We sell survey and inspection equipment from a catalogue to survey offices and university labs, and customers keep asking for an aircraft to carry their cameras.
Please design a ready-to-fly coaxial eight-rotor (X8) mapping multirotor with a stabilised camera mount.

1. Volume: 150 a year.
2. Camera: up to 1.7 kg, on a 1/4-20 UNC screw. The usual one weighs 0.7 kg and is 179 mm wide, with its lens axis 48 mm above its seat. A smaller body, 133 x 93 mm with its axis 34 mm up, must also fit.
3. Mass: 7.8 kg with packs and the usual camera.
4. Flight: 15 minutes' hover at about 1,100 W.
5. Packs: two of those we already sell, in parallel. Each is 22.2 V, 8 Ah, 165 x 65 x 50 mm and 1.1 kg, with both leads at one end.
6. Wind: it holds height and keeps the camera level while leaning up to 35 degrees.
7. View: the camera turns without end. In hover it looks from 30 degrees up to straight down.
8. Size: the propellers sweep no more than a 1.1 m square. With packs and camera off, the aircraft goes into a case with a 450 x 800 mm floor.
9. Service: the customer changes a motor or an arm with hand tools and no soldering.
10. Safety: a short in one motor or its controller must not cut power to the others.
11. Landing legs: our accessory pair, one each side. Each bracket takes four M4 screws on 29 x 35 mm and brings 7 N m.
12. Use: dry weather, dusty sites, damp grass.
13. Cost: 4,500 euros to make, without packs and camera, and at most 3,000 euros of tooling.

We are a small light-metal and plastics workshop. We cannot cut carbon fibre, and one person assembles.

---

## What the air asks for

Four corners carry two rotors each. With 457 mm propellers the disc area is 4 x 0.164 = 0.656 m². Ideal hover power is T^1.5/√(2ρA), or 534 W at 7.8 kg. At 58% overall efficiency that is 920 W.

Each motor is rated 0.48 N m at 4,870 rpm. Eight give 1,960 W at the shafts. At a figure of merit of 0.65 that lifts about 137 N, or 14 kgf: 34 N per corner.

My mass estimate is 9.3 kg with the usual camera and 10.3 kg with a 1.7 kg one. Leaning 35 degrees, the heavier aircraft needs 10.3/cos 35° = 12.6 kgf.

## Choices that set the layout

| Choice | Taken | Alternative, and why it loses |
|---|---|---|
| Propeller | 457 mm, on 0.48 N m motors wound for their lower speed | 381 mm on 0.4 N m motors lifts the same 14 kgf and saves 0.3 kg, but hovers at 1,360 W, for 12.5 minutes against 14.2. On those motors 457 mm would lift only 14 x 381/457 = 11.7 kgf, under the 12.6 needed |
| Arms | fold on a pivot bolt, held by a lock bolt | Removable arms would mean pulling 24 motor plugs for every trip |
| Packs | behind the waist, 165 mm aft | At the centre, the balance point moves 2.2 x 165/9.3 = 39 mm forward |
| Body plates | aluminium, 1.5 and 2 mm | Phenolic sheet of 2.5 mm has a quarter of the in-plane stiffness (10 GPa x 2.5 against 69 GPa x 1.5) and saves only about 14% of the mass |
| Pan wiring | slip ring | A cable loop ends the turn |

The motors stand on a 610 mm square, so the propellers sweep 610 + 457 = 1,067 mm. The front arms fold 120 degrees rearward and the rear ones 60. Folded, the aircraft is 382 mm wide over the battery tray and about 730 mm long with the gimbal facing forward.

## A body made of two plates and four tubes

Two hourglass plates hold the arms between them, 51.6 mm apart. The depth stiffens the body and leaves room for speed controllers standing on edge.

Each arm is a 20 x 50 x 1 mm tube. At full thrust the rear tube sees 34 N x 179 mm = 6.1 N m at its lock bolt. The section there, less the bolt holes, has a modulus of about 1,360 mm³, so the stress is 4.5 MPa. The front joint is the harder one: its bolts are only 48.5 mm apart, so the lock takes 34 x 213.5/48.5 = 150 N.

A bolt through a thin tube would crush it. Two flanged bushes therefore butt inside the tube at each bolt, and the clamping force runs through metal. Round spacers between the plates stop the arms at both ends of their swing.

A leg's 7 N m becomes 7/0.0516 = 136 N of push and pull in the plates, through a milled block at each side of the waist.

## Rotors that fold and change easily

Each blade turns on the ground shank of a shoulder screw between two hub plates. The spacer between the plates sets the gap and stops the folded blade. A light wave washer gives the friction.

The motor plates are 2.5 mm sheet, screwed to an insert in the tube and to two posts. Their grommets open 5.8 x 11.4 mm and pass the 5 mm motor plugs one at a time.

## Holding the camera still

The three axes are direct drive: a geared axis would bring backlash into the picture.

- **Pan:** 0.2 N m rated. The hollow spindle runs in two 6803 bearings 18 mm apart. With the heavy camera, about 3 kg turns below them. At 35 degrees its 17 N side force acts about 190 mm below the lower bearing, which then takes 17 x (190 + 18)/18 = 200 N. Their static capacity is above 1,000 N.
- **Roll:** 0.25 N m, 60 degrees each way. The cross tube slides 5 mm either way in its clamp for balance.
- **Tilt:** 0.25 N m, 40 degrees up to 110 down. That torque holds a 1.7 kg camera 15 mm out of balance, and the camera slides 22 mm in its slot to balance it fore and aft.

The cradle's base has two positions 14 mm apart, one for each lens height. Its cheeks stand 189 mm apart, around the 179 mm body.

The pan arm is a milled channel that carries the cables. A screwed metal cover closes it into a box, because an open channel twists easily.

Eight silicone dampers of 14 N/mm carry the gimbal. With about 2.5 kg on them it bounces at √(112,000/2.5)/2π = 34 Hz, under the rotors' 81 Hz at full speed and their 81 x √(9.3/14) = 66 Hz in hover. Propellers of 381 mm would turn at up to 117 Hz and leave more room, so the steadiness of the picture must be tested.

## Pieces, materials and processes

Carbon is ruled out by the workshop. The tooling limit rules out moulds for the small plastic pieces, of which we need at most 300 a year each, so they are printed.

| Pieces | Material | Process and what it asks |
|---|---|---|
| Body, motor and hub plates, gimbal mount, pan arm cover | 6061-T6 sheet | laser; fitted holes drilled afterwards |
| Arms, cross tube | 6061-T6 tube | sawn, drilled in a jig |
| Battery tray, cradle cheeks, lens bridge | 5052-H32 sheet | laser, then bent, except for the flat drive cheek; 5052 takes the folds |
| Pan arm, fork arms, roll link, cradle base, leg mounts | 6061-T6 | milled; pockets with round corners |
| Posts, bushes, pan housing and spindle, idler hub | 6061-T6 | turned |
| Tail panel, shelf, hub spacers, fork covers | phenolic laminate | routed; rounded or relieved inside corners |
| Liners, racks, pack stop, aerial holder, sensor hood | PA12 | printed |
| Pads under and ahead of the packs | rubber, foam | laser |

Nearly all the metal pieces are anodised black against damp grass. Motors, blades, controllers, bearings, slip ring, dampers and avionics are bought from stock, which serves the cost aim.

## Power and wiring

At the estimated 9.3 kg, hover takes about 1,200 W, or 54 A. Peak is 8 x 29.3 = 234 A, against the 2 x 120 = 240 A that the packs give steadily. Each 60 A controller has its own 40 A fuse on the distribution board and an XT60 plug. Six motor leads run inside each arm, with slack at the fold and bullet plugs at the controllers. The packs plug in through the bottom plate, so pulling two plugs isolates everything but the camera, which has its own cell.

## Building and servicing

1. Fit posts, racks, controllers and the finished distribution board to the bottom plate, then the shelf and avionics.
2. Lay in the complete arms, plug in the motors, close the top plate and put in the arm bolts.
3. Add the battery tray, then the gimbal, built and wired on the bench.
4. Strap in the packs. Fit the propellers last.

For a new arm or motor, the arm bolts and the top plate come off and the plugs are pulled. The arm then slides out. A motor comes off with its plate, and its leads are drawn out through the arm.

## Check against the brief

| Need | Verdict |
|---|---|
| 7.8 kg | Missed: about 9.3 kg estimated. This is the price of aluminium in place of carbon, and 0.3 kg of it that of the larger propellers and their motors. Would you buy in ready-cut carbon to save part of the extra 1.5 kg, or accept more than 9.3 kg and less than 15 minutes? |
| 1,100 W | Missed: 920 x (9.3/7.8)^1.5 = 1,200 W |
| 15 minutes | Missed: 80% of 355 Wh at 1,200 W gives 14.2 minutes. It would be 15.0 at 9.0 kg, so 0.3 kg, and what the legs and the pack fuses add, must be saved elsewhere. Ready-cut carbon is the likeliest source, but whether it saves enough must still be worked out |
| 1.7 kg camera, 35 degree lean | To be tested: 12.6 of 14 kgf overall but 13.4 of 14 at the front rotors, and an estimated 0.18 of the pan motor's 0.2 N m. If either falls short, mass must come off or stronger motors go in |
| Both camera bodies | Usual one met: 179 mm wide between cheeks 189 mm apart, axis 48 mm up. Smaller one not shown: its width and its axis (48 - 14 = 34 mm) fit, but it reaches 93 - 34 = 59 mm above the axis, and the sensor ledge lies at 46 mm. Its outline must be checked there, and the ledge cut back or raised if they meet |
| Packs | Met: both lie on the tray's tongue, stacked 2 x 50 + 1.5 = 101.5 mm high in 110 mm |
| View | Angles met: endless pan, 40 degrees up, 110 down. Missed when it looks level or up towards the rear, a landing leg or a rotor, because the aircraft itself is then in the picture. Even over the nose, the usual camera's 12 mm lens catches the front propellers when it looks 30 degrees up. When it looks level they stand only about 33 degrees above its line of sight, so a forward lean can bring them into the picture too. Is it enough to turn the aircraft's nose to the subject, and to fit a longer lens for looking up? |
| Swept square | Met: 1,067 of 1,100 mm |
| Case | Met without the landing legs: 382 x 730 mm on a floor of 450 x 800 mm, with the blades folded inward and the gimbal facing forward. Whether the legs can stay on must still be checked |
| Service without soldering | Met: every motor and arm is plugged |
| One short | To be tested: each controller has its own fuse, but it must clear a dead short from these packs before the supply dips too far or a pack fuse blows |
| Legs | Pattern met: four M4 on 29 x 35 mm; 7 N m to be tested |
| Dust and damp grass | To be tested: the pan post is sealed only by a 0.5 mm gap, and the plates' windows leave the electronics open. The post's seal and the boards' coating have yet to be chosen |
| 150 a year | To be tested: the hours that one person needs to assemble each aircraft |
| Cost and tooling | Not costed: pieces, assembly hours and tooling must be priced against the 4,500 and 3,000 euros before release. Stock motors, laser-cut plates and printed small pieces serve them |

Weak spots, all still open:

- A 1.7 kg camera moves the balance point about 20 mm forward. At 35 degrees the front rotors then work as if the aircraft needed 12.6 x 325/305 = 13.4 kgf. To cancel the shift, the packs must go 20 x 10.3/2.2 = 94 mm further aft, for which the tray has no room yet.
- Beyond about 95 degrees down, the fork should enter the picture. If the aircraft leans far nose-up during a downward shot, the gimbal controller turns the pan half round, and the tilt then stays short of 90 degrees. That costs at least 180/120 = 1.5 seconds of picture. Can you live with that gap? If not, the fork must be reshaped and the tilt must reach 90 + 35 = 125 degrees.
- The packs' own leads have no fuse, so a short there could start a fire. Each pack needs one in its positive lead, close to the pack, that carries the whole 234 A peak in case the other pack drops out; its type has to be worked out.
- Without the accessory legs the gimbal hangs lowest, so the aircraft cannot stand on the ground. Every aircraft is therefore sold with the pair in its box. Their mass and price must still be counted in.

The model that follows doesn't yet have the pack fuses or the legs. Both hold up its release, for safety.

design.py (build123d, millimetres) builds the pieces and their assembly, and ends with product, the parts list, where each made piece names the folder of its shop programs. Its other words: bodies: what moves as one, the first standing still; joins: how the copies of a body hold; joints: a tree, each at 0 in the pose drawn; after: joints that move first; holds_by: the pair that keeps a setting, or hand, or load; stops: copies that meet at the end of a range; cables: drawn only; order: each copy with the way it comes from, and how far; show: about six seconds of the product at work; comes_out: pulls right out; in_place: wound, tied or threaded where it sits; yearly: how many are made in a year; spec: the ratings, loads, sizes and flows of such a product; drives: what moves each axis; tools: tool points with their payload; balances: it walks, flies, swims or balances. Part 1 of 4:

FILE: design.py
"""Coaxial eight-rotor mapping multirotor with folding arms and blades and a three-axis camera gimbal. The nose points to -y."""
import math

from build123d import *


LAMINATE = "phenolic laminate"
ALLOY, SHEET_ALLOY = "aluminium 6061-T6", "aluminium 5052-H32"
UP = (Align.CENTER, Align.CENTER, Align.MIN)
DOWN = (Align.CENTER, Align.CENTER, Align.MAX)
CLEAR = {2: 2.4, 2.5: 2.9, 3: 3.4, 4: 4.5}  # clearance holes
PITCH = {2: 0.4, 2.5: 0.45, 3: 0.5, 4: 0.7}
DOWEL, PRESS_FIT, SLIP_FIT = 3, -0.02, 0.02  # ISO 2338 pins, and what their reamed holes are over size

# ---- Rotor pattern and arms. An arm's x runs from its motors inward.
MID = 427.1  # height of the arms' middle plane
SPAN = 610
SWEEP = 30  # of the arms, from x
CORNERS = {"front left": (-1, -1), "front right": (1, -1), "rear left": (-1, 1), "rear right": (1, 1)}
ARM_W, ARM_H, ARM_WALL, ARM_R = 20, 50, 1, 2
ARM_TIP = 20
FRONT_LOCK, FRONT_PIVOT, FRONT_STUB, FRONT_MITRE = 165, 213.5, 19, 40
REAR_LOCK, REAR_PIVOT, REAR_STUB = 179, 268, 12
FRONT_FOLD, REAR_FOLD = 120, 60  # both pairs swing rearward
BOLT_HOLE, PRESS_NUT_HOLE, WEDGE_WASHER = 4.2, 5.4, (4.4, 7.6, 1.8)
WASHER_T, PIVOT_WASHER = 0.8, (12, 22, 1)  # the neoprene pivot washers are squeezed by a fifth
BUSH_SHANK, BUSH_HOLE, BUSH_FLANGE, BUSH_FACE, BUSH_T, BUSH_LAND, BUSH_MOUTH = 7, 7.1, 11.8, 8, 0.7, 0.1, 5.2
ARM_PLUG = (ARM_W - 2 * ARM_WALL - 0.2, ARM_H - 2 * ARM_WALL - 0.2)  # what slides into a tube
LINER_L, LINER_WALL, LINER_LIP = 5, 1, 1.2
INSERT_L, INSERT_LIP, INSERT_WINDOW, INSERT_SCREWS = 23, 1, (14.8, 35), (26, 37)
POD_R, POD_NECK, POD_EARS, POD_EAR_SPAN = 29.5, 36, (30, 43), 50
POD_LEAD_SLOT, POD_SHAFT_HOLE, GROMMET_WALL = (14, 7.4, 13), 10, 0.8  # the slot's radius, width and length: its grommet passes a phase plug beside two leads
POST_D, POST_R, POST_ANGLE = 6, 25, 34

# ---- Body plates: the right half, in plan
SHEET, FLOOR_T, DECK_T = 2.5, 2, 1.5  # motor plates and laminate panels; bottom plate; top plate
GAP = ARM_H + 2 * WASHER_T
NOSE, TAIL = (0, -218), (0, 229)
FRONT_HORN, REAR_HORN = [(176, -243), (187, -215)], [(166, 210), (153, 242)]
FRONT_FLANK = [(125, -176), (93, -137)]  # through the first point to the second
FRONT_WAIST, REAR_WAIST, REAR_FLANK = [(79, -80), (75, 0)], [(78, 60), (89, 112)], (118, 170)
NECK = [(74, -131), (38, -131), (38, -45), (74, -45), (80, -32), (75, -6)]  # the top plate's notch and the bump behind it
CORNER_R = 2
LADDER = [
    [(32, -187), (103, -187), (90, -168), (32, -168)],
    [(4, -187), (17, -187), (17, -168), (4, -168)],
    [(32, -152), (58, -152), (58, -142), (32, -142)],
    [(4, -152), (17, -152), (17, -142), (4, -142)],
    [(31, -30), (61, -30), (61, 8), (31, 8)],
    [(31, 33), (62, 33), (66, 86), (31, 86)],
    [(31, 112), (70, 112), (70, 146), (55, 156), (55, 168), (31, 168)],
    [(5, 152), (16, 152), (16, 168), (5, 168)],
    [(31, 188), (50, 188), (65, 206), (31, 206)],
    [(5, 188), (16, 188), (16, 206), (5, 206)],
]
FLOOR_WINDOW = [(31, -110), (61, -110), (61, -50), (31, -50)]
NECK_WINDOW = (-100, 38, 50)  # y, width, length
VENT_W = 4.5
VENTS = [((0, -44), (0, -19)), ((-21, -53), (21, -53)), ((-15, -62), (15, -62))]
VENT_PAIRS = [((7, -43), (12, -38)), ((7, -22), (12, -17)), ((8, -31), (12, -31)), ((19, -43), (22, -43)), ((19, -33), (22, -33)), ((18, -14), (19, -14)), ((5, -5), (15, -5)), ((5, 3), (12, 3)), ((7, 14), (12, 14)), ((7, 42), (12, 42))]
SPACER_D = 6
TAIL_PANEL, TAIL_TABS, TAIL_TAB = (116, 221.5), 92, 10  # width and y; pitch and width of its tabs
STOP_PLAY, STOP_LEVER, FRONT_STOP_L = 0.03, 43, 8  # a stop is pushed against the bolted arm before its screws are tightened
SIDE_SPACERS, END_SPACERS = [(66, -142), (72, 60)], [(0, -200), (0, 216)]
LEG_AT, LEG_MOUNT, LEG_WINDOW = (69, -10), (40, 6), (30, 24)  # the landing legs' hard points: place, length and thickness, window
LEG_BOLTS, LEG_SCREWS, LEG_THREAD = (29, 35), 15, 8  # four M4 for a leg's bracket; pitch and depth of the M3 from each plate

# ---- Battery tray and packs
TRAY_Y, TRAY_L, TRAY_W, TRAY_T = 60, 382, 100, 1.5
TRAY_LIP, TRAY_LIP_END, TRAY_LIP_CORNER = 11, 170, 5
TRAY_TONGUE, TRAY_TIP_W = (92, 163), 64  # the tongue carries the packs behind the waist, against the gimbal's weight
TRAY_WINDOW, TONGUE_WINDOW, TONGUE_WINDOWS = (36, -16, 48, 44), (40, 38), (82, 128)  # x, y and size; size and y of those under the packs
TONGUE_END_WINDOW, TONGUE_END_WINDOWS = (44, 26), (39, 168)  # size and y
TRAY_END_SLOT = (184, 25, 6.5, 40)  # x, y, width, length
TRAY_STRAP_SLOT = (139, 34.5, 78, 11)
TRAY_VENTS, TRAY_VENT = (101.5, 109, 136, 143.5, 151, 158.5, 166), (5, 52)
TRAY_INNER_SLOT = (91, 6, 76)
TRAY_POST_D, TRAY_POST_L, TRAY_POSTS = 8, 110, [(68, -44), (68, 44), (40, 118)]
PACK, PACK_Y, PACK_LEADS = (65, 165, 50), 165, (19, 27)  # its leads leave one end, so far from the middle
PAD_L, PAD_T = 110, 1.5
STRAP_W, STRAP_T, STRAP_PITCH = 20, 1.2, 80
STOP_W, STOP_D, STOP_WALL, STOP_RIBS, STOP_PAD_T = 62, 12, 1.6, 7, 3  # the padded wall that the packs are pushed against, and its sleeve on a post
STOP_NOTCH, STOP_PEG, STOP_PEGS = 10, 3, (19, 3)  # the leads' notches; the pegs that key it to the tray, their x and y
PACK_STOP = -(PACK[1] + STOP_D) / 2 - STOP_PAD_T  # that post, from the packs' middle

# ---- Receiver and its aerials, on the tray
RECEIVER, RECEIVER_Y = (38, 26, 12), 29
AERIAL_D, AERIAL_L, AERIAL_SPLAY, AERIAL_SEAT = 5, 95, 45, 12
HOLDER, HOLDER_Y, HOLDER_SCREWS, HOLDER_APEX, HOLDER_STUB, COAX_WAY = (9, 24, 10), 55, 16, -6, 26, 3

# ---- Motors and propellers
MOTOR_D, MOTOR_H, MOTOR_PCD, MOTOR_SHAFT = 42.5, 40.5, 25, 5  # the motor's standard face: four M3 on a 25 circle
MOTOR_INLET = (13.5, 5, 10)  # four air inlets in the base: radius, width, length
BELL_FOOT, BELL_RIM, BELL_BOSS, BELL_THREAD = 8, 29.5, 20, 6.5
PROP_D, PROP_BORE, PROP_SCREWS, HUB_SCREW_HOLE = 457, 4, 12, 3.1  # the direct-mount standard: a 4 pilot, two M3 12 apart
HUB_W, HUB_END_W, HUB_PLATE_T, HUB_WASHER_T, BLADE_PIVOT, BLADE_FOLD = 21, 16, 2, 0.5, 24, 90
HUB_CORE = (9, 8)  # the spacer's two lightening holes: x and diameter
ROOT_D, ROOT_T, ROOT_NECK = 15, 4, (11, 13)  # the blade between the hub plates; its neck's length and width
BLADE_WASHER, BLADE_SHIM, BLADE_SPRING = (4.3, 9, 0.8), (4.1, 8, 0.5), (4.3, 9, 0.2)  # bore, outside, thickness
BLADE_PIN, BLADE_PIN_L, BLADE_THREAD, BLADE_EYE = 4, 10, 7, 4.1  # the pivot bolt's ground shoulder, as long as the hub is thick, its thread, and the holes that it carries
BLADE = [(34, 12.6, 3.6, 0), (42, 16.5, 3.2, 13), (60, 27, 3, 19), (96, 37, 2.9, 14.5), (132, 36, 2.4, 10.5), (174, 30, 1.9, 8), (206, 21.6, 1.6, 7), (222, 15, 1.3, 6), (PROP_D / 2, 8.4, 1.1, 6)]  # radius, chord, thickness, angle
AEROFOIL = [(0, 0, 0), (0.1, 0.36, 0.15), (0.33, 0.5, 0.35), (0.66, 0.33, 0.3), (1, 0, 0)]  # along the chord; half thickness and camber, in thicknesses
UPPER_ANGLES, LOWER_ANGLES = (133, 41, 28, 153), (129, 36, 26, 156)

# ---- Electrics between the plates
BOARD_T, PDB_T, BOARD_CORNER = 1.6, 2, 3
PDB, PDB_Y, PDB_HOLES, PDB_LIFT, SHELF_LIFT = (68, 126), -6, (58, 54), 6, 20
SHELF, SHELF_NOTCH = (66, 62), (23, -4, 21)  # x from, y from and y to of the room over the board's plugs, from its middle
OUTLET, OUTLET_NOSE, OUTLET_PLUG_L, OUTLET_POLES = (15.6, 8.1, 8), 7.5, 16, 7.2  # XT60
OUTLET_PITCH, OUTLET_Y = 16.8, 57.8  # four across each end of the board
OUTLET_HOLE, SOCKET_HOLE, PIN_PLAY, PIN_L = 4.5, 5.8, 0.3, 3  # the board's plated holes, and the sockets' solder pins in them
FUSE_Y, FUSE_PEG = 42.5, 2.4  # ATO blade fuse holders, one in line with each outlet's plus
ESC, ESC_X, RACK_Y = (11, 66, 26), (9.2, 22.4), (-126, 114)
RACK, RACK_FLOOR, RACK_SCREWS = (59.8, 40, 15), 3, 26
TIE_W, TIE_T = 3.6, 1.1
PHASE_PITCH, PHASE_PIN, PHASE_PLUG = 6, (3.5, 7), (5, 10)  # bullet plugs: diameter and length of pin and of body
SOCKET_Y, SOCKET, SOCKET_POLES, SOCKET_SCREWS = (-32, -14), (30, 14), 14, 38  # board sockets with two 8 mm contacts
TAPE_T = 1
CONTROLLER, POWER_UNIT, OVERLAY, TRANSMITTER, LIGHT = (45.5, 32.5, 18.5), (39.5, 27.5, 10), (25, 38, 9), (38, 24, 9), (25, 25, 7)
CONTROLLER_Y, POWER_UNIT_Y, OVERLAY_X, TRANSMITTER_Y = -20.5, 11, -41, 180

# ---- On the top plate
PUCK_Y, PUCK_D, PUCK_H, PUCK_SEAM, PUCK_GLAND = 62, 58, 12, 5.5, (7, 3, 10)  # the lead's gland: width, how far it stands out, degrees from the nose
FOOT_D, FOOT_T, FOOT_HUB, FOOT_H, FOOT_SCREWS = 26, 4, 10, 10, 17
MAST_D, MAST_H, FOOT_BORE = 6, 27, 6.1
ANTENNA_AT, SMA_D = (32, 215), 6.35  # SMA bulkhead, 1/4-36

# ---- Gimbal: mount and pan post. The post's z runs from the mount plate's underside.
PAN_Y, PAN, ROLL, TILT = -181, 28, 30, 20
DAMPER_FRONT, DAMPER_REAR = (36, -22), (72, 82)
DAMPER_D, DAMPER_NECK, DAMPER_H, DAMPER_ROOM = 15, 10, 6.6, 6  # each damper is squeezed from its height to its room
MOUNT_T, MOUNT_TAB = 4, (18, 39, -65)  # thickness; x from, x to, y
MOUNT_WING, MOUNT_WINDOW = [(44, -30), (44, -12), (32, 6), (80, 74), (80, 90), (64, 90), (52, 84)], [(10, 28), (46, 71)]  # the right half
GIMBAL_BOARD, GIMBAL_BOARD_HOLES, GIMBAL_BOARD_Y, GIMBAL_BOARD_DROP = (58, 54), (50, 46), 55, 10
GIMBAL_PLUGS = {"power": (1, 14.6), "slip ring": (1, -4.6), "control": (-1, 12.5), "encoder": (-1, 0.3), "pan": (-1, -11)}  # side of the board, y
VIDEO_PLUG_X = -14  # at the rear edge
POWER_PEGS = (3.4, 2.5)  # Molex Nano-Fit: from the edge, and pitch
POST_OD, HOUSING_L, HOUSING_PCD, LEAD_HOLE = 43, 52.5, 34.5, (-17.2, 6.5)
PAN_BEARING, PAN_BEARING_FIT = (17, 26, 5), -0.01  # 6803, and what the lower one's seat is over size
CAP_T, CAP_SPIGOT, WAVE_WASHER = 3, 1.6, (21.4, 25.6, 0.3, 1.4)  # the washer's bore, outside, sheet and working height
RING_L, RING_D, RING_BORE, LEDGE_T, LEDGE_BORE = 4, 19.5, 17.05, 1.5, 23.5
ENCODER_D, ENCODER_L, ENCODER_GAP, READER_D, READER_L = 22, 5, 0.5, 8, 15
STATOR_D, STATOR_BORE, STATOR_L, STATOR_Z, WINDING_D, ROTOR_BORE = 40, 26.6, 16, -33.5, 37.6, 20
SPINDLE_TOP, HUB_TOP, HUB_SEAT, HUB_END = -3.4, -53, -72, -90
HUB_SLOT_PLAY, HUB_THREAD, HOUSING_THREAD, COVER_THREAD, BASE_THREAD, IDLER_THREAD, EDGE = 0.1, 9, 9, 7, 12, 10, 0.4
SLIP_D, SLIP_L, SLIP_FLANGE, SLIP_PCD, SLIP_ROTOR, WIRE_BORE = 12.5, 14.5, 24, 18.5, 7.9, 10
SLIP_SLEEVE, DAMPER_WASHER = (7.7, 10.2, 5), (3.2, 15, 1)  # bore, outside, length
CLIP_GROOVE, CLIP = (16.4, 1.3), (19.9, 1.2)  # snap ring SW 17: its groove, its outside and thickness

# ---- Gimbal: pan arm and fork. y and z run from the roll axis, under the tilt axis.
AHEAD, DROP, SLOPE, RAISE = 27, 221, 30, 9  # the roll axis slopes down to the rear
PAN_ARM_W, PAN_ARM_WALL, PAN_ARM_FLOOR, CHANNEL_W = 28, 2.2, 2, 11
HEAD_FRONT, HEAD_SCREWS, FLANGE_T, FOOT_TOE, ACCESS_HOLE = AHEAD - 16, (18, 12), 4.8, -20, 6
INNER_BENDS, OUTER_BENDS = [(54, 131), (101, 75)], [(60, 149), (115, 82)]
COVER_T, COVER_FRONT, COVER_SLOT = 1.5, 44, ((52, 140), (61, 140), 3)
INNER_BOSSES, OUTER_BOSSES, BOSS_FILLET = [(36,), (12, 38, 64), (26, 56, 86), ()], [(), (35, 64), (10, 42, 72, 102), (28,)], 4  # the cover's screws, along each straight of the two walls
CABLE_HOLE = 7
GM_D, GM_H, GM_BASE_PCD, GM_BELL_PCD, GM_BORE, GM_LEADS = 63, 25, 25, 17, 6, 12  # gimbal motor
GM_BASE_PILOT, GM_BELL_PILOT, PILOT_PLAY = (12, 3.5), (10, 3), 0.03  # diameter and length
PLUG_D, PLUG_L, PLUG_DEPTH, LOOM_SOCKET = 4.5, 10, 4, (6, 12)  # micro circular plugs, which pass every bore of the gimbal
ROLL_RANGE, TILT_RANGE = 62, (-112, 42)  # to the stops; the controller stays 2 degrees inside them
ROLL_PIN, ROLL_PIN_R, ROLL_STOP_T, ROLL_HORN = (4, 32), 38, 1.5, (42, 12)
TILT_PIN_L, TILT_PIN_R, TILT_GROOVE = 12, 14.5, (4, 3.5)
ROLL_FACE, LINK_T, LINK_W = 97, 5, 32
FORK_L, FORK_ANGLE, FORK_T, FORK_W = 130, 63, 14, 24
FORK_LEFT, FORK_RIGHT, IDLE_R = -116, 113, 20
FORK_WINDOW, FORK_SLIT, FORK_SCREW, FORK_COUNTERBORE, FORK_POCKET = (36, 100, 16), 6.5, 113, (6, 3), (52, 10.5)
TUBE_D, TUBE_WALL, TUBE_SEAT, COLLAR_D, TUBE_ENTRY = 22, 1, 22.04, 29, 24
KEY_L, KEY_SLOT = 6, (13, 3.05)  # the pins that clock the collars on the tube, and the slot in which the middle one slides
TILT_BEARING, BEARING_EYE = (10, 19, 5), 17  # 6800
IDLER_D, IDLER_T, IDLER_NECK = 40, 8, 12.6

# ---- Gimbal: cradle and camera. x and y run from the camera screw, z from the lens axis.
TILT_Y = -17  # the tilt axis passes about 1 from the loaded cradle's centre of mass
LENS_X = 6
CHEEK_T, CHEEK_LEFT, CHEEK_RIGHT = 3, -104, 85  # inner faces
BASE_TOP, BASE_T, BASE_FRONT, BASE_REAR, BASE_SCREWS = -48, 8, -40, 4, (-14, -7.5)
BASE_DOWELS, BASE_DOWEL_L, BASE_RISE = (-19.5, -2), 10, 14  # the base's upper position takes a body whose lens axis is 34 above its seat
DOWEL_SLOT = (3.6, 3.04)  # in a cheek, for the rear dowel: the front one places the cheek, and this one only clocks it
BASE_BEVEL, BASE_TONGUE, CAMERA_SLOT = (69, -24), (44, 18), (-12, 10)  # x and y of the cut corner; width and y; the screw's travel
BASE_TABS = [(-98, -76, -70), (-84, -58, -62), (-10, 4, -58), (30, 62, -48)]  # x from, x to, y
BASE_WINDOWS = [(-95, -55), (-51, -11), (11, 66)]
LEDGE_Z, LEDGE_END, LEDGE_FRONT, LEDGE_BACK, LEDGE_NECK = 46, -34, -46, 16, -18
BRIDGE_T, BRIDGE_FRONT, BRIDGE_FACET, BRIDGE_TAB, BRIDGE_Z, BRIDGE_RING = 2, -50, 15, -18, (14, 36), (69, 82)
BRIDGE_SCREWS, RING_GAP = [(-30, 32.5), (-24, 32.5)], 40  # the ring is open so many degrees to each side below, for the raised base
RING_SCREW_ANGLES = (125, 160)
HOOD_LEFT, HOOD_LOW, HOOD_HIGH, HOOD_WALL, HOOD_SCREWS = -95, 10, 24, 1.6, [(-90, 11), (-39, -41)]
CAMERA_X, CAMERA_Y, CAMERA_TOP, GRIP = (-99, 80), (-27, 28), 40, (-80, 19)
FLASH_SEAM, SEAM = 9, 0.6  # the joint of the camera's folding flash, above its top
TRIPOD_D = 6.35  # 1/4-20 UNC
LENS = [(34, 51), (34, 57), (31, 58), (31, 62), (31.6, 62.5), (31.6, 71), (30.5, 71.5), (30.5, 74), (32, 75), (32, 87), (30.5, 88), (30.5, 96), (29.5, 97), (27, 97), (27, 96), (28, 96), (28, 93)]  # radius, distance ahead
FOCUS_RING, FOCUS_RIBS = (31.6, 63, 70.5), 48  # radius, from, to
BAYONET = [(0, 47), (21, 47), (21, 49), (19, 49), (19, LENS[0][1])]


def polar(r, angle, origin=(0, 0)):
    return (origin[0] + r * math.cos(math.radians(angle)), origin[1] + r * math.sin(math.radians(angle)))


def both_sides(points):
    return [(side * x, y) for x, y in points for side in (-1, 1)]


def grid(size, y=0):
    return [(sx * size[0] / 2, y + sy * size[1] / 2) for sx in (-1, 1) for sy in (-1, 1)]


def on_roll_axis(along, above):
    """y and z of a place given along the roll axis and square to it."""
    return polar(above, 90 - SLOPE, polar(along, -SLOPE))


def on_arm(along, front):
    """A place on a right arm's middle line, in plan."""
    return polar(along, 180 - SWEEP if front else 180 + SWEEP, (SPAN / 2, -SPAN / 2 if front else SPAN / 2))


def fold_stop(pivot, stub_heading):
    """At a front root, one spacer meets the stub when the arm is spread and the arm's side when it is folded."""
    half = (stub_heading - 90) / 2
    return polar((ARM_W / 2 + SPACER_D / 2 + STOP_PLAY) / math.sin(math.radians(half)), 90 + half, pivot)


def side_stop(pivot, heading, side):
    """A spacer that meets the arm's left or right side when the arm has this heading."""
    return polar(ARM_W / 2 + SPACER_D / 2 + STOP_PLAY, heading + 90 * side, polar(STOP_LEVER, heading, pivot))


def in_wall(corners, runs, side):
    """Places half a flange inside the pan arm's outline: for each straight, how far along it they lie."""
    headings = [math.degrees(math.atan2(b[1] - a[1], b[0] - a[0])) for a, b in zip(corners, corners[1:])]
    return [polar(FLANGE_T / 2, heading + 90 * side, polar(run, heading, start)) for start, heading, row in zip(corners, headings, runs) for run in row]


RIGHT_PIVOTS = [on_arm(FRONT_PIVOT, True), on_arm(REAR_PIVOT, False)]
PIVOTS = both_sides(RIGHT_PIVOTS)
LOCKS = both_sides([on_arm(FRONT_LOCK, True), on_arm(REAR_LOCK, False)])
SPACERS = both_sides([fold_stop(RIGHT_PIVOTS[0], 180 - SWEEP), side_stop(RIGHT_PIVOTS[1], SWEEP, -1), side_stop(RIGHT_PIVOTS[1], SWEEP + REAR_FOLD, 1), *SIDE_SPACERS]) + END_SPACERS
FRONT_STOPS = both_sides([side_stop(RIGHT_PIVOTS[0], -SWEEP, -1)])
TIP_POSTS = [polar(POST_R, 180 + side * POST_ANGLE) for side in (-1, 1)]
MOTOR_SCREWS = [polar(MOTOR_PCD / 2, 45 + 90 * k) for k in range(4)]
HUB_SCREWS, BLADE_BOLTS = [(0, -PROP_SCREWS / 2), (0, PROP_SCREWS / 2)], both_sides([(BLADE_PIVOT, 0)])
HUB_T = BLADE_PIN_L
HUB_GAP = HUB_T - 2 * HUB_PLATE_T
ROOT_Z = HUB_PLATE_T + BLADE_WASHER[2] + ROOT_T / 2
SPRING_ROOM = HUB_GAP - BLADE_WASHER[2] - ROOT_T - BLADE_SHIM[2]  # 0.7, for a wave washer that is 1 high when free
MAST_SCREWS = both_sides([(FOOT_SCREWS / 2, 0)])
TRAY_HOLES = [(x, TRAY_Y + y) for x, y in both_sides(TRAY_POSTS)] + [(0, PACK_Y + PACK_STOP)]
LEG_HOLES = both_sides([(LEG_AT[0], LEG_AT[1] + side * LEG_SCREWS / 2) for side in (-1, 1)])
SOCKET_INSERTS = both_sides([(SOCKET_SCREWS / 2, 0)])
SOCKET_HOLES = [(x, y) for y in SOCKET_Y for x, _ in SOCKET_INSERTS]
STACK_HOLES = grid(PDB_HOLES, PDB_Y)
OUTLETS = [(sx * (n + 0.5) * OUTLET_PITCH, sy * OUTLET_Y) for sx, sy in CORNERS.values() for n in (0, 1)]  # on the board
FUSES = [(x - OUTLET_POLES / 2, math.copysign(FUSE_Y, y)) for x, y in OUTLETS]
HOLDER_HOLES = [(0, side * HOLDER_SCREWS / 2) for side in (-1, 1)]
AERIAL_AXES = [Pos(0, 0, HOLDER_APEX) * Rot(0, side * (180 - AERIAL_SPLAY), 0) for side in (-1, 1)]
RACK_HOLES = [(0, y + side * RACK_SCREWS / 2) for y in RACK_Y for side in (-1, 1)]
DAMPERS = both_sides([DAMPER_FRONT, DAMPER_REAR])
DAMPER_HOLES = [(x, PAN_Y + y) for x, y in DAMPERS]
DAMPER_POST_L = 2 * DAMPER_ROOM + MOUNT_T
HOUSING_SCREWS = [polar(HOUSING_PCD / 2, 45 + 90 * k) for k in range(4)]
SLIP_SCREWS = [polar(SLIP_PCD / 2, 270 + 120 * k) for k in range(3)]
GM_BASE_SCREWS = [polar(GM_BASE_PCD / 2, 45 + 90 * k) for k in range(4)]
GM_BELL_SCREWS = [polar(GM_BELL_PCD / 2, 90 + 120 * k) for k in range(3)]
GM_PLUG_HOLE = (0, -GM_LEADS)  # behind the motor's socket
IDLER_SCREWS = [(y, x) for x, y in GM_BELL_SCREWS]
CHEEK_SCREWS = [(TILT_Y + y, z) for y, z in IDLER_SCREWS]
BEARING_Z = [-CAP_T - CAP_SPIGOT - WAVE_WASHER[3] - PAN_BEARING[2] - k * (2 * RING_L + ENCODER_L + PAN_BEARING[2]) for k in (0, 1)]
ENCODER_Z = BEARING_Z[0] - RING_L - ENCODER_L / 2
RING_SCREWS = [(LENS_X + x, z) for x, z in both_sides([polar(sum(BRIDGE_RING) / 4, angle) for angle in RING_SCREW_ANGLES])]
HEAD_TOP, HEAD_UNDER = DROP + HUB_SEAT, DROP + HUB_END
FOOT_FACE = ROLL_FACE + GM_H + ROLL_STOP_T
FOOT_BACK = FOOT_FACE + FLANGE_T + CHANNEL_W + PAN_ARM_WALL
PAN_ARM_INNER = [(HEAD_FRONT, HEAD_UNDER), *INNER_BENDS, on_roll_axis(FOOT_FACE, 38), on_roll_axis(FOOT_FACE, FOOT_TOE)]
PAN_ARM_OUTER = [(HEAD_FRONT, HEAD_TOP), *OUTER_BENDS, on_roll_axis(FOOT_BACK, 45), on_roll_axis(FOOT_BACK, FOOT_TOE)]
PAN_BOSSES = in_wall(PAN_ARM_INNER, INNER_BOSSES, 1) + in_wall(PAN_ARM_OUTER, OUTER_BOSSES, -1)
PAN_COVER_SCREWS = [(49, HEAD_TOP - FLANGE_T / 2), (58, HEAD_TOP - FLANGE_T / 2), *PAN_BOSSES, *[on_roll_axis(FOOT_FACE + FLANGE_T / 2, above) for above in (22, -15)]]
TUBE_AT = polar(FORK_L, SLOPE - FORK_ANGLE, polar(RAISE, 90 + SLOPE))  # along the roll axis and above it
TUBE_L = FORK_RIGHT - FORK_LEFT + 2 * FORK_T
LUG_L, LUG_H, LINK_SLIT = 8, 15, 1.2
LINK_SCREWS = both_sides([(LINK_W / 4, TUBE_AT[0] + COLLAR_D / 2 + LUG_L / 2)])
DRIVE_COVER_SCREWS = [polar((GM_D + FORK_POCKET[0]) / 4, 60 + 120 * k) for k in range(3)] + [(FORK_WINDOW[1] + 5, -7.6)]
IDLE_COVER_SCREWS = [polar(IDLE_R - 5, 60 + 120 * k) for k in range(3)] + DRIVE_COVER_SCREWS[3:]
IDLER_SEAT = CHEEK_LEFT - CHEEK_T - FORK_LEFT + FORK_T - TILT_BEARING[2]


# ---------------------------------------------------------------- Body
def plate_sketch(notched):
    """The hourglass outline with its ladder of windows."""
    with BuildSketch() as plate:
        with BuildLine():
            ThreePointArc((-FRONT_HORN[0][0], FRONT_HORN[0][1]), NOSE, FRONT_HORN[0])
            ThreePointArc((-REAR_HORN[1][0], REAR_HORN[1][1]), TAIL, REAR_HORN[1])
            with BuildLine() as side:
                Line(*FRONT_HORN)
                ThreePointArc(FRONT_HORN[1], *FRONT_FLANK)
                if notched:
                    FilletPolyline(FRONT_FLANK[1], *NECK, FRONT_WAIST[1], radius=3)
                else:
                    ThreePointArc(FRONT_FLANK[1], *FRONT_WAIST)
                ThreePointArc(FRONT_WAIST[1], *REAR_WAIST)
                ThreePointArc(REAR_WAIST[1], REAR_FLANK, REAR_HORN[0])
                Line(*REAR_HORN)
            mirror(side.line, Plane.YZ)
        make_face()
        fillet([v for v in plate.vertices() if abs(v.X) > 150], CORNER_R)
        with BuildSketch(mode=Mode.SUBTRACT) as windows:
            for corners in LADDER if notched else [*LADDER, FLOOR_WINDOW]:
                Polygon(*corners, align=None)
            fillet(windows.vertices(), CORNER_R)
            mirror(about=Plane.YZ)
        with Locations(*both_sides([(TAIL_TABS / 2, TAIL_PANEL[1] + SHEET / 2)])):
            SlotCenterToCenter(TAIL_TAB, SHEET + 0.2, mode=Mode.SUBTRACT)
        with Locations(*SPACERS, *LEG_HOLES):
            Circle(CLEAR[3] / 2, mode=Mode.SUBTRACT)
        with Locations(*PIVOTS):
            Circle(BOLT_HOLE / 2, mode=Mode.SUBTRACT)
    return plate.sketch


def make_top_plate():
    with BuildPart() as plate:
        extrude(plate_sketch(True), DECK_T, dir=(0, 0, 1))
        with BuildSketch():
            with Locations((0, NECK_WINDOW[0])):
                RectangleRounded(*NECK_WINDOW[1:], CORNER_R)
            for start, end in VENTS + VENT_PAIRS + [((-a[0], a[1]), (-b[0], b[1])) for a, b in VENT_PAIRS]:
                SlotCenterPoint((Vector(start) + Vector(end)) / 2, end, VENT_W)
        extrude(amount=DECK_T, mode=Mode.SUBTRACT)
        with Locations(*LOCKS):
            Hole(PRESS_NUT_HOLE / 2)
        with Locations(*[(x, PUCK_Y) for x, _ in MAST_SCREWS], *FRONT_STOPS):
            Hole(CLEAR[3] / 2)
        with Locations(ANTENNA_AT):
            Hole(6.5 / 2)
    return plate.part


def make_bottom_plate():
    with BuildPart() as plate:
        extrude(plate_sketch(False), FLOOR_T, dir=(0, 0, 1))
        with BuildSketch():
            with Locations(*[(0, y) for y in SOCKET_Y]):
                RectangleRounded(SOCKET[0] + 0.8, SOCKET[1] + 0.8, CORNER_R)
        extrude(amount=FLOOR_T, mode=Mode.SUBTRACT)
        with Locations(*LOCKS):
            Hole(BOLT_HOLE / 2)
        with Locations(*STACK_HOLES, *DAMPER_HOLES, *SOCKET_HOLES, *RACK_HOLES):
            Hole(CLEAR[3] / 2)
        with Locations(*TRAY_HOLES):
            Hole(CLEAR[4] / 2)
    return plate.part


def make_tail_panel():  # closes the tail and carries the status light and the video overlay
    with BuildPart() as panel:
        with BuildSketch():
            Rectangle(TAIL_PANEL[0], GAP)
            with GridLocations(TAIL_TABS, 0, 2, 1):
                Rectangle(TAIL_TAB, GAP + 2 * DECK_T)
            with GridLocations(TAIL_TABS + TAIL_TAB + 3, GAP, 2, 2):
                Circle(1.5, mode=Mode.SUBTRACT)  # reliefs beside the tabs
            with GridLocations(TAIL_TABS - TAIL_TAB - 3, GAP, 2, 2):
                Circle(1.5, mode=Mode.SUBTRACT)
            with Locations((-LIGHT[0] + 4, 0)):
                Circle(8 / 2, mode=Mode.SUBTRACT)  # the light's lead
        extrude(amount=SHEET)
    return panel.part


def tapped_post(d, length, thread):
    with BuildPart() as post:
        Cylinder(d / 2, length, align=UP)
        chamfer(post.edges().filter_by(GeomType.CIRCLE), 0.3)
        with Locations(Plane.XY.offset(length), Plane.XY.reverse()):
            Hole(thread / 2, 3 * thread)
    return post.part


def make_body_spacer():
    return tapped_post(SPACER_D, GAP, 3)


def make_tip_post():
    return tapped_post(POST_D, ARM_H, 3)


def make_tray_post():
    return tapped_post(TRAY_POST_D, TRAY_POST_L, 4)


def make_leg_mount():  # stands between the plates, which take a leg's moment as pull and push; the leg's bracket is bolted to its outer face
    length, thickness = LEG_MOUNT
    with BuildPart() as mount:
        with BuildSketch():
            Rectangle(length, GAP)
            RectangleRounded(*LEG_WINDOW, 5.5, mode=Mode.SUBTRACT)
        extrude(amount=thickness)
        with Locations(*grid(LEG_BOLTS)):
            Hole(4 / 2)
        for side in (-1, 1):
            with Locations(*[Pos(x, side * GAP / 2, thickness / 2) * Rot(90 * side, 0, 0) for x in (-LEG_SCREWS / 2, LEG_SCREWS / 2)]):
                Cylinder(3 / 2, LEG_THREAD, align=UP, mode=Mode.SUBTRACT)
    return mount.part


def tray_sketch():
    """The flat of the tray, between its folded edges."""
    with BuildSketch() as flat:
        Rectangle(TRAY_L, TRAY_W)
        Rectangle(*TRAY_TONGUE, align=(Align.CENTER, Align.MIN))
        Rectangle(TRAY_TIP_W, PACK_Y - TRAY_Y + PACK[1] / 2, align=(Align.CENTER, Align.MIN))
        fillet(flat.vertices(), CORNER_R)
        with Locations(*both_sides([TRAY_WINDOW[:2]])):
            RectangleRounded(*TRAY_WINDOW[2:], 5 * CORNER_R, mode=Mode.SUBTRACT)
        with Locations(*[(0, y) for y in TONGUE_WINDOWS]):
            RectangleRounded(*TONGUE_WINDOW, 5 * CORNER_R, mode=Mode.SUBTRACT)
        with Locations(*[(0, y) for y in TONGUE_END_WINDOWS]):
            RectangleRounded(*TONGUE_END_WINDOW, 5 * CORNER_R, mode=Mode.SUBTRACT)
        with GridLocations(2 * TRAY_END_SLOT[0], 2 * TRAY_END_SLOT[1], 2, 2):
            RectangleRounded(*TRAY_END_SLOT[2:], CORNER_R, mode=Mode.SUBTRACT)
        with GridLocations(2 * TRAY_STRAP_SLOT[0], 2 * TRAY_STRAP_SLOT[1], 2, 2):
            RectangleRounded(*TRAY_STRAP_SLOT[2:], 2 * CORNER_R, mode=Mode.SUBTRACT)
        with Locations(*both_sides([(x, 0) for x in TRAY_VENTS])):
            RectangleRounded(*TRAY_VENT, CORNER_R, mode=Mode.SUBTRACT)
        with Locations(*both_sides([(TRAY_INNER_SLOT[0], 0)])):
            RectangleRounded(*TRAY_INNER_SLOT[1:], CORNER_R, mode=Mode.SUBTRACT)
        with Locations(*grid((PACK[0] + STRAP_T, STRAP_PITCH), PACK_Y - TRAY_Y)):
            SlotCenterToCenter(STRAP_W, VENT_W, rotation=90, mode=Mode.SUBTRACT)
        with Locations(*[(x, y - TRAY_Y) for x, y in TRAY_HOLES]):
            Circle(CLEAR[4] / 2, mode=Mode.SUBTRACT)
        with Locations(*both_sides([(STOP_PEGS[0], PACK_Y + PACK_STOP + STOP_PEGS[1] - TRAY_Y)]), *[(x, y + HOLDER_Y - TRAY_Y) for x, y in HOLDER_HOLES]):
            Circle(CLEAR[3] / 2, mode=Mode.SUBTRACT)
    return flat.sketch


TRAY_LIP_START = TRAY_TONGUE[0] / 2 + 2 * CORNER_R
TRAY_LIPS = [(-1, -TRAY_LIP_END, TRAY_LIP_END), (1, -TRAY_LIP_END, -TRAY_LIP_START), (1, TRAY_LIP_START, TRAY_LIP_END)]  # edge, x from, x to


def make_battery_tray():
    with BuildPart() as tray:
        extrude(tray_sketch(), TRAY_T, dir=(0, 0, 1))
        for side, start, end in TRAY_LIPS:
            outward = Align.MIN if side > 0 else Align.MAX
            with BuildSketch(Plane.YZ.offset(start)), Locations((side * TRAY_W / 2, -TRAY_T)):
                Circle(2 * TRAY_T)
                Circle(TRAY_T, mode=Mode.SUBTRACT)
                Rectangle(2 * TRAY_T, 2 * TRAY_T, align=(outward, Align.MIN), mode=Mode.INTERSECT)
                with Locations((side * TRAY_T, 0)):
                    Rectangle(TRAY_T, TRAY_LIP - 2 * TRAY_T, align=(outward, Align.MAX))
            extrude(amount=end - start)
        chamfer(tray.edges().filter_by(Axis.Y).group_by(Axis.Z)[0], TRAY_LIP_CORNER)
    return tray.part


def make_grip_pad():
    with BuildPart() as pad:
        with BuildSketch():
            RectangleRounded(PACK[0] - 5, PAD_L, 5)
            with Locations(*[(0, y + TRAY_Y - PACK_Y) for y in TONGUE_WINDOWS]):
                RectangleRounded(*TONGUE_WINDOW, 5 * CORNER_R, mode=Mode.SUBTRACT)
        extrude(amount=PAD_T)
    return pad.part


STOP_H = PAD_T + 2 * PACK[2]
STOP_FACE = Plane.XZ.offset(-STOP_D / 2)


def stop_sketch():
    """What bears on the packs' ends. Each pack's leads are laid into a notch from the side."""
    with BuildSketch() as wall:
        Rectangle(STOP_W, STOP_H, align=(Align.CENTER, Align.MIN))
        with Locations(*[(side * STOP_W / 2, PAD_T + PACK[2] + side * PACK[2] / 2) for side in (-1, 1)]):
            SlotCenterToCenter(STOP_W - 2 * PACK_LEADS[0], STOP_NOTCH, mode=Mode.SUBTRACT)
        fillet(wall.vertices().filter_by(lambda v: abs(v.X) > STOP_W / 2 - 0.1 and 0 < v.Y < STOP_H), CORNER_R)
    return wall.sketch


def make_pack_stop():
    back = STOP_D / 2 - STOP_WALL
    with BuildPart() as stop:
        extrude(STOP_FACE * stop_sketch(), STOP_WALL, dir=(0, -1, 0))
        for k in range(STOP_RIBS):
            with BuildSketch(Plane.XY.offset(k * (STOP_H - STOP_WALL) / (STOP_RIBS - 1))):
                Polygon((-STOP_W / 2, back), *both_sides([(STOP_D / 4, -STOP_D / 2)]), (STOP_W / 2, back), align=None)
            extrude(amount=STOP_WALL, dir=(0, 0, 1))
        Cylinder(STOP_D / 2 - 0.2, TRAY_POST_L - 0.3, align=UP)
        Hole((TRAY_POST_D + 0.4) / 2)
        with Locations((0, 0, TRAY_POST_L - 0.3)):
            add(mouth(TRAY_POST_D + 0.4), mode=Mode.SUBTRACT)
        with Locations(*both_sides([STOP_PEGS])):
            Cylinder(STOP_PEG / 2, 2 * STOP_WALL)
    return stop.part


def make_stop_pad():
    with BuildPart() as pad:
        extrude(stop_sketch(), STOP_PAD_T, dir=(0, 0, 1))
    return pad.part


def make_aerial_holder():  # holds the two aerials square to each other, under everything that could screen them
    with BuildPart() as holder:
        with BuildSketch():
            RectangleRounded(*HOLDER[:2], CORNER_R)
        extrude(amount=-HOLDER[2])
        with Locations(*AERIAL_AXES), Locations((0, 0, 1)):
            Cylinder(AERIAL_D / 2 + STOP_WALL, HOLDER_STUB - 1, align=UP)
        with Locations(*AERIAL_AXES):
            with Locations((0, 0, AERIAL_SEAT)):
                Cylinder((AERIAL_D + 0.2) / 2, HOLDER_STUB, align=UP, mode=Mode.SUBTRACT)
                Cylinder(COAX_WAY / 2 + 0.2, COAX_WAY + 2, align=DOWN, mode=Mode.SUBTRACT)
            with Locations(Pos(0, 0, AERIAL_SEAT - COAX_WAY) * Rot(90, 0, 0)):
                Cylinder(COAX_WAY / 2, HOLDER[1], align=UP, mode=Mode.SUBTRACT)  # passes the lead's plug
            with Locations((0, 0, HOLDER_STUB)):
                add(mouth(AERIAL_D + 0.2), mode=Mode.SUBTRACT)
        with Locations(*HOLDER_HOLES):
            Hole(2.3 / 2)
    return holder.part


def make_avionics_shelf():  # ends short of the board's fuses and plugs
    inner, start, end = SHELF_NOTCH
    with BuildPart() as shelf:
        with BuildSketch() as flat:
            Rectangle(*SHELF)
            with Locations(*both_sides([(inner + SHELF[0] / 2, (start + end) / 2)])):
                Rectangle(SHELF[0], end - start, mode=Mode.SUBTRACT)
            fillet(flat.vertices(), 3)
        extrude(amount=SHEET)
        with Locations(*grid(PDB_HOLES)):
            Hole(CLEAR[3] / 2)
    return shelf.part


def make_controller_rack():  # holds four speed controllers on edge with air between them
    with BuildPart() as rack:
        with BuildSketch():
            RectangleRounded(*RACK[:2], 1)
        extrude(amount=RACK[2])
        with Locations(*[(x, 0, RACK_FLOOR) for x, _ in both_sides([(x, 0) for x in ESC_X])]):
            Box(ESC[0] + 0.4, RACK[1], RACK[2], align=UP, mode=Mode.SUBTRACT)
        Box(RACK[0], TIE_W + 1, TIE_T + 0.3, align=UP, mode=Mode.SUBTRACT)  # the tie's tunnel
        with Locations(*both_sides([(ESC_X[1] + ESC[0], 0)])):
            Box(ESC[0], TIE_W + 1, RACK[2], align=UP, mode=Mode.SUBTRACT)
        with Locations((0, -RACK_SCREWS / 2), (0, RACK_SCREWS / 2)):
            Cylinder(2.3 / 2, RACK[2], align=UP, mode=Mode.SUBTRACT)
    return rack.part


def bare_board(size, holes, thickness):
    with BuildPart() as board:
        with BuildSketch():
            RectangleRounded(*size, BOARD_CORNER)
        extrude(amount=thickness)
        with Locations(*grid(holes)):
            Hole(3.2 / 2)
    return board.part


def make_distribution_board():
    with BuildPart() as board:
        add(bare_board(PDB, PDB_HOLES, PDB_T))
        with Locations(*FUSES):
            Hole(FUSE_PEG / 2)
        with Locations(*OUTLETS), GridLocations(OUTLET_POLES, 0, 2, 1):
            Hole(OUTLET_HOLE / 2)
        with Locations(*[(0, y - PDB_Y) for y in SOCKET_Y]), GridLocations(SOCKET_POLES, 0, 2, 1):
            Hole(SOCKET_HOLE / 2)
    return board.part


def make_gimbal_board():
    with BuildPart() as board:
        add(bare_board(GIMBAL_BOARD, GIMBAL_BOARD_HOLES, BOARD_T))
        with Locations((GIMBAL_BOARD[0] / 2 - POWER_PEGS[0], GIMBAL_PLUGS["power"][1])), GridLocations(0, POWER_PEGS[1], 1, 2):
            Hole(1.7 / 2)  # the power plug's pegs
    return board.part


def make_mast_foot():
    with BuildPart() as foot:
        Cylinder(FOOT_D / 2, FOOT_T, align=UP)
        Cylinder(FOOT_HUB / 2, FOOT_H, align=UP)
        chamfer(foot.edges().filter_by(GeomType.CIRCLE).group_by(Axis.Z)[-1], EDGE)
        Hole(FOOT_BORE / 2)
        with Locations(*MAST_SCREWS):
            Hole(3 / 2)
    return foot.part


def make_mast_rod():
    with BuildPart() as rod:
        Cylinder(MAST_D / 2, MAST_H, align=UP)
    return rod.part


# ---------------------------------------------------------------- Arms
def arm_tube(lock, pivot, stub, mitre):
    lean = math.tan(math.radians(mitre)) * ARM_W
    with BuildPart() as tube:
        with BuildSketch(Plane.YZ.offset(ARM_TIP)):
            RectangleRounded(ARM_W, ARM_H, ARM_R)
            RectangleRounded(ARM_W - 2 * ARM_WALL, ARM_H - 2 * ARM_WALL, ARM_R - ARM_WALL, mode=Mode.SUBTRACT)
        extrude(amount=pivot + stub + ARM_W - ARM_TIP)
        with BuildSketch():
            Polygon((pivot + stub - lean, -ARM_W), (pivot + stub + 2 * ARM_W, -ARM_W), (pivot + stub + 2 * ARM_W, ARM_W), (pivot + stub + lean, ARM_W), align=None)
        extrude(amount=ARM_H, both=True, mode=Mode.SUBTRACT)
        with Locations((lock, 0), (pivot, 0)):
            Hole(BUSH_HOLE / 2)
        with Locations(*[(x, 0) for x in INSERT_SCREWS]):
            Hole(CLEAR[3] / 2)
    return tube.part


def make_front_arm():
    return arm_tube(FRONT_LOCK, FRONT_PIVOT, FRONT_STUB, FRONT_MITRE)


def make_rear_arm():
    return arm_tube(REAR_LOCK, REAR_PIVOT, REAR_STUB, 0)

def make_root_bush():  # two butt in the tube, so that a bolt cannot crush it; the bevelled flange rides up on a plate's edge
    mouth, end = (BUSH_MOUTH - BOLT_HOLE) / 2, -ARM_H / 2
    return turned((BOLT_HOLE / 2, end), (BUSH_SHANK / 2 - EDGE, end), (BUSH_SHANK / 2, end + EDGE), (BUSH_SHANK / 2, 0), (BUSH_FLANGE / 2, 0), (BUSH_FLANGE / 2, BUSH_LAND), (BUSH_FACE / 2, BUSH_T), (BUSH_MOUTH / 2, BUSH_T), (BOLT_HOLE / 2, BUSH_T - mouth))


def mouth_liner(mitre):
    """Covers a tube's sawn end, where the motor leads bend round it. x runs out of the tube."""
    cut = Plane.YZ.rotated((0, 0, -mitre))
    stretch = 1 / math.cos(math.radians(mitre))
    with BuildPart() as liner:
        for (width, height), radius, length in (((ARM_W, ARM_H), ARM_R, LINER_LIP), (ARM_PLUG, ARM_R, -LINER_L)):
            with BuildSketch(cut):
                RectangleRounded(width * stretch, height, radius)
                RectangleRounded((ARM_PLUG[0] - 2 * LINER_WALL) * stretch, ARM_PLUG[1] - 2 * LINER_WALL, ARM_R, mode=Mode.SUBTRACT)
            extrude(amount=length, dir=(1, 0, 0))
        fillet(liner.faces().filter_by(cut).sort_by(Axis.X)[-1].inner_wires()[0].edges(), EDGE)
    return liner.part


def make_front_liner():
    return mouth_liner(FRONT_MITRE)


def make_rear_liner():
    return mouth_liner(0)


def make_tip_insert():
    with BuildPart() as insert:
        with BuildSketch(Plane.YZ.offset(ARM_TIP)):
            RectangleRounded(*ARM_PLUG, ARM_R)
        extrude(amount=INSERT_L)
        chamfer(insert.edges().group_by(Axis.X)[-1], EDGE)
        with BuildSketch(Plane.YZ.offset(ARM_TIP)):
            RectangleRounded(ARM_W - EDGE, ARM_H - EDGE, ARM_R)  # the lip that stops on the tube's end
        extrude(amount=-INSERT_LIP)
        with BuildSketch(Plane.YZ):
            RectangleRounded(*INSERT_WINDOW, 5.5)
        extrude(amount=ARM_TIP + INSERT_L, mode=Mode.SUBTRACT)
        with Locations(*[(x, 0) for x in INSERT_SCREWS]):
            Hole(3 / 2)
    return insert.part


def make_motor_plate():
    with BuildPart() as plate:
        with BuildSketch() as flat:
            Circle(POD_R)
            Rectangle(POD_EARS[1], POD_NECK, align=(Align.MIN, Align.CENTER))
            with Locations((POD_EARS[0], 0)):
                Rectangle(POD_EARS[1] - POD_EARS[0], POD_EAR_SPAN, align=(Align.MIN, Align.CENTER))
            fillet([v for v in flat.vertices() if v.X > 0], CORNER_R)
            Circle(POD_SHAFT_HOLE / 2, mode=Mode.SUBTRACT)
            with Locations((POD_LEAD_SLOT[0], 0)):
                SlotOverall(POD_LEAD_SLOT[2], POD_LEAD_SLOT[1], rotation=90, mode=Mode.SUBTRACT)
            with PolarLocations(MOTOR_INLET[0], 3, 90, 270):
                SlotOverall(MOTOR_INLET[2], MOTOR_INLET[1], rotation=90, mode=Mode.SUBTRACT)  # open the motor's other three inlets
        extrude(amount=SHEET)
        with Locations(*MOTOR_SCREWS, *TIP_POSTS, *[(x, 0) for x in INSERT_SCREWS]):
            Hole(CLEAR[3] / 2)
    return plate.part


# ---------------------------------------------------------------- Rotors
def turned(*profile):
    """A solid of revolution about z from (radius, z) corners."""
    with BuildPart() as part:
        with BuildSketch(Plane.XZ):
            Polygon(*profile, align=None)
        revolve()
    return part.part


def wound_stator(bore, outside, z, stack, overhang):
    """Twelve teeth on a hub, each with its coil."""
    reach = (outside - bore) / 2
    with BuildPart() as stator:
        with BuildSketch(Plane.XY.offset(z)):
            Circle(outside / 2)
            Circle(outside / 2 - 1, mode=Mode.SUBTRACT)
            with PolarLocations(outside / 2, 12, 15):
                Rectangle(4, 1.6, mode=Mode.SUBTRACT)
            Circle(bore / 2 + 0.3 * reach)
            Circle(bore / 2, mode=Mode.SUBTRACT)
        extrude(amount=stack)
        with BuildSketch(Plane.XY.offset(z - overhang)):
            with PolarLocations(bore / 2 + 0.6 * reach - 0.3, 12):
                Rectangle(0.8 * reach - 1, 0.42 * (bore / 2 + 0.25 * reach))
        extrude(amount=stack + 2 * overhang)
    return stator.part


def make_motor_base():
    with BuildPart() as base:
        add(turned((4.5, 0), (17, 0), (MOTOR_D / 2, 5), (MOTOR_D / 2, BELL_FOOT - 0.5), (20, BELL_FOOT - 0.5), (20, 5), (8, 5), (8, 31), (5.5, 31), (5.5, 26), (4.5, 26), (4.5, 7), (5.5, 7), (5.5, 2), (4.5, 2)))
        with Locations(*MOTOR_SCREWS):
            Hole(3 / 2)
        with BuildSketch():
            with PolarLocations(MOTOR_INLET[0], 4):
                SlotOverall(MOTOR_INLET[2], MOTOR_INLET[1], rotation=90)  # air inlets; the leads leave through one
        extrude(amount=5, mode=Mode.SUBTRACT)
    return base.part


def make_motor_stator():
    return wound_stator(16, 35, 11, 17, 3)


def make_motor_bearing():
    return turned((MOTOR_SHAFT / 2 + 0.02, 0), (5.5, 0), (5.5, 5), (MOTOR_SHAFT / 2 + 0.02, 5))


def make_motor_magnet_ring():
    with BuildPart() as ring:
        with BuildSketch(Plane.XY.offset(BELL_FOOT)):
            Circle(MOTOR_D / 2)
            Circle(MOTOR_D / 2 - 1.4, mode=Mode.SUBTRACT)
        extrude(amount=BELL_RIM - BELL_FOOT)
        with BuildSketch(Plane.XY.offset(11)):
            with PolarLocations(19, 14):
                Rectangle(2.4, 6.4)
        extrude(amount=17)
    return ring.part


def make_motor_bell():
    with BuildPart() as bell:
        add(turned((0, 0.4), (4, 0.4), (4, 1.8), (MOTOR_SHAFT / 2, 1.8), (MOTOR_SHAFT / 2, 31.2), (4, 31.2), (4, 34), (12, 34), (19.8, BELL_RIM + 1), (19.8, BELL_RIM), (MOTOR_D / 2, BELL_RIM), (MOTOR_D / 2, BELL_RIM + 1.5), (13, 36), (BELL_BOSS / 2, 36.5), (BELL_BOSS / 2, MOTOR_H), (PROP_BORE / 2, MOTOR_H), (PROP_BORE / 2, MOTOR_H + HUB_T - 0.5), (0, MOTOR_H + HUB_T - 0.5)))
        with BuildSketch(Plane.XY.offset(BELL_RIM)):
            with PolarLocations(15.3, 12):
                SlotOverall(7.5, 3.4, rotation=25)  # fan slots
        extrude(amount=8, mode=Mode.SUBTRACT)
        with Locations(*[(x, y, MOTOR_H) for x, y in HUB_SCREWS]):
            Hole(3 / 2, BELL_THREAD)
    return bell.part


def folding_blade(hand):
    """About its pivot, in its middle plane. hand 1 turns anticlockwise seen from above."""
    with BuildPart() as blade:
        for radius, chord, thickness, angle in BLADE:
            with BuildSketch(Plane.YZ.offset(radius - BLADE_PIVOT) * Rot(0, 0, hand * angle)):
                with BuildLine():
                    for face in (1, -1):
                        Spline(*[(hand * chord * (0.5 - x), thickness * (camber * (angle > 0) + face * half)) for x, half, camber in AEROFOIL])
                make_face()
        loft()
        Cylinder(ROOT_D / 2, ROOT_T)
        Box(*ROOT_NECK, ROOT_T, align=(Align.MIN, Align.CENTER, Align.CENTER))
        Hole(BLADE_EYE / 2)
    return blade.part


def make_upper_blade():
    return folding_blade(1)


def make_lower_blade():
    return folding_blade(-1)


def hub_sketch():
    slant = math.degrees(math.acos((HUB_W - HUB_END_W) / 2 / BLADE_PIVOT))
    flank = [polar(HUB_W / 2, slant), polar(HUB_END_W / 2, slant, BLADE_BOLTS[1])]
    with BuildSketch() as hub:
        Polygon(*flank[::-1], *[(x, -y) for x, y in flank], align=None)
        with Locations(BLADE_BOLTS[1]):
            Circle(HUB_END_W / 2)
        mirror(about=Plane.YZ)
        Circle(HUB_W / 2)
        Circle((PROP_BORE + 0.1) / 2, mode=Mode.SUBTRACT)
        with Locations(*HUB_SCREWS):
            Circle(HUB_SCREW_HOLE / 2, mode=Mode.SUBTRACT)
        with Locations(*BLADE_BOLTS):
            Circle(BLADE_EYE / 2, mode=Mode.SUBTRACT)
    return hub.sketch


def make_hub_plate():
    with BuildPart() as plate:
        extrude(hub_sketch(), HUB_PLATE_T, dir=(0, 0, 1))
    return plate.part


def make_hub_spacer():  # faced to thickness; its ends stop the folded blades
    with BuildPart() as spacer:
        with BuildSketch():
            add(hub_sketch())
            Rectangle(2 * (BLADE_PIVOT - STOP_PLAY) - ROOT_NECK[1], 2 * HUB_W, mode=Mode.INTERSECT)
            with Locations(*BLADE_BOLTS):
                Circle(ROOT_D / 2 + 0.4, mode=Mode.SUBTRACT)
            with GridLocations(2 * HUB_CORE[0], 0, 2, 1):
                Circle(HUB_CORE[1] / 2, mode=Mode.SUBTRACT)
        extrude(amount=HUB_GAP, dir=(0, 0, 1))
    return spacer.part


# ---------------------------------------------------------------- Gimbal: pan
def make_gimbal_mount():
    left, right, front = MOUNT_TAB
    with BuildPart() as mount:
        with BuildSketch() as flat:
            Polygon(*MOUNT_WING, *[(-x, y) for x, y in MOUNT_WING[::-1]], align=None)
            Polygon((left, MOUNT_WING[1][1]), (left, front), (right, front), (right, MOUNT_WING[1][1]), align=None)  # tab beside the post
            Polygon(*MOUNT_WINDOW, *[(-x, y) for x, y in MOUNT_WINDOW[::-1]], align=None, mode=Mode.SUBTRACT)
            fillet([v for v in flat.vertices() if (v.X, v.Y) == (right, front)], 17)
            fillet([v for v in flat.vertices() if v.Y > front + 20 or v.X == left], CORNER_R)
            Circle(SLIP_FLANGE / 2 + 0.3, mode=Mode.SUBTRACT)
        extrude(amount=MOUNT_T)
        with Locations(*DAMPERS):
            Hole(DAMPER_NECK / 2)
        with Locations(*HOUSING_SCREWS, *grid(GIMBAL_BOARD_HOLES, GIMBAL_BOARD_Y)):
            Hole(CLEAR[3] / 2)
        with Locations((LEAD_HOLE[0], 0)):
            Hole(CABLE_HOLE / 2)
    return mount.part


HOUSING_BORES = [(PAN_BEARING[1], -CAP_T), (PAN_BEARING[1] + PAN_BEARING_FIT, BEARING_Z[1] + PAN_BEARING[2]), (LEDGE_BORE, BEARING_Z[1]), (WINDING_D + 1, BEARING_Z[1] - LEDGE_T), (STATOR_D + 0.05, STATOR_Z)]  # diameter and where it starts
LEAD_HOLE_END = BEARING_Z[1] - LEDGE_T - 0.5


def mouth(d, size=EDGE):
    """The cone that a lead-in chamfer takes from a bore which runs down from z = 0."""
    return turned((0, 0), (d / 2 + size, 0), (d / 2 - size, -2 * size), (0, -2 * size))


def make_pan_housing():
    with BuildPart() as housing:
        with Locations((0, 0, -CAP_T)):
            Cylinder(POST_OD / 2, HOUSING_L - CAP_T, align=DOWN)
        for (d, top), (_, bottom) in zip(HOUSING_BORES, HOUSING_BORES[1:] + [(0, -HOUSING_L)]):
            with Locations((0, 0, top)):
                Cylinder(d / 2, top - bottom, align=DOWN, mode=Mode.SUBTRACT)
        rims = housing.edges().filter_by(GeomType.CIRCLE).group_by(Axis.Z)
        chamfer(rims[0] + rims[-1], EDGE)
        with Locations(*HOUSING_SCREWS):
            Cylinder(3 / 2, CAP_T + HOUSING_THREAD, align=DOWN, mode=Mode.SUBTRACT)
        with Locations((LEAD_HOLE[0], 0)):
            Cylinder(LEAD_HOLE[1] / 2, -LEAD_HOLE_END, align=DOWN, mode=Mode.SUBTRACT)  # passes the motor's plug
        with Locations(Pos(LEAD_HOLE[0], 0, LEAD_HOLE_END) * Rot(180, 0, 0)):
            Cone(LEAD_HOLE[1] / 2, 0, 0.3 * LEAD_HOLE[1], align=UP, mode=Mode.SUBTRACT)  # the drill's point
        with Locations(Pos(0, 0, ENCODER_Z) * Rot(-90, 0, 0)):
            Cylinder(READER_D / 2, POST_OD, align=UP, mode=Mode.SUBTRACT)  # M8 x 1
    return housing.part


CAP_PILOT, CAP_BORE = PAN_BEARING[1] - PILOT_PLAY, SLIP_D + 0.05


def make_pan_cap():  # centres the slip ring on the bearings' bore and presses the wave washer
    end = -CAP_T - CAP_SPIGOT
    with BuildPart() as cap:
        add(turned((CAP_BORE / 2, 0), (POST_OD / 2, 0), (POST_OD / 2, -CAP_T), (CAP_PILOT / 2, -CAP_T), (CAP_PILOT / 2, end + EDGE), (CAP_PILOT / 2 - EDGE, end), (WAVE_WASHER[0] / 2, end), (WAVE_WASHER[0] / 2, -CAP_T), (CAP_BORE / 2, -CAP_T)))
        with Locations(*HOUSING_SCREWS):
            Hole(CLEAR[3] / 2)
        with Locations(*SLIP_SCREWS):
            Hole(2 / 2)
        with Locations((LEAD_HOLE[0], 0)):
            Hole(CABLE_HOLE / 2)
    return cap.part
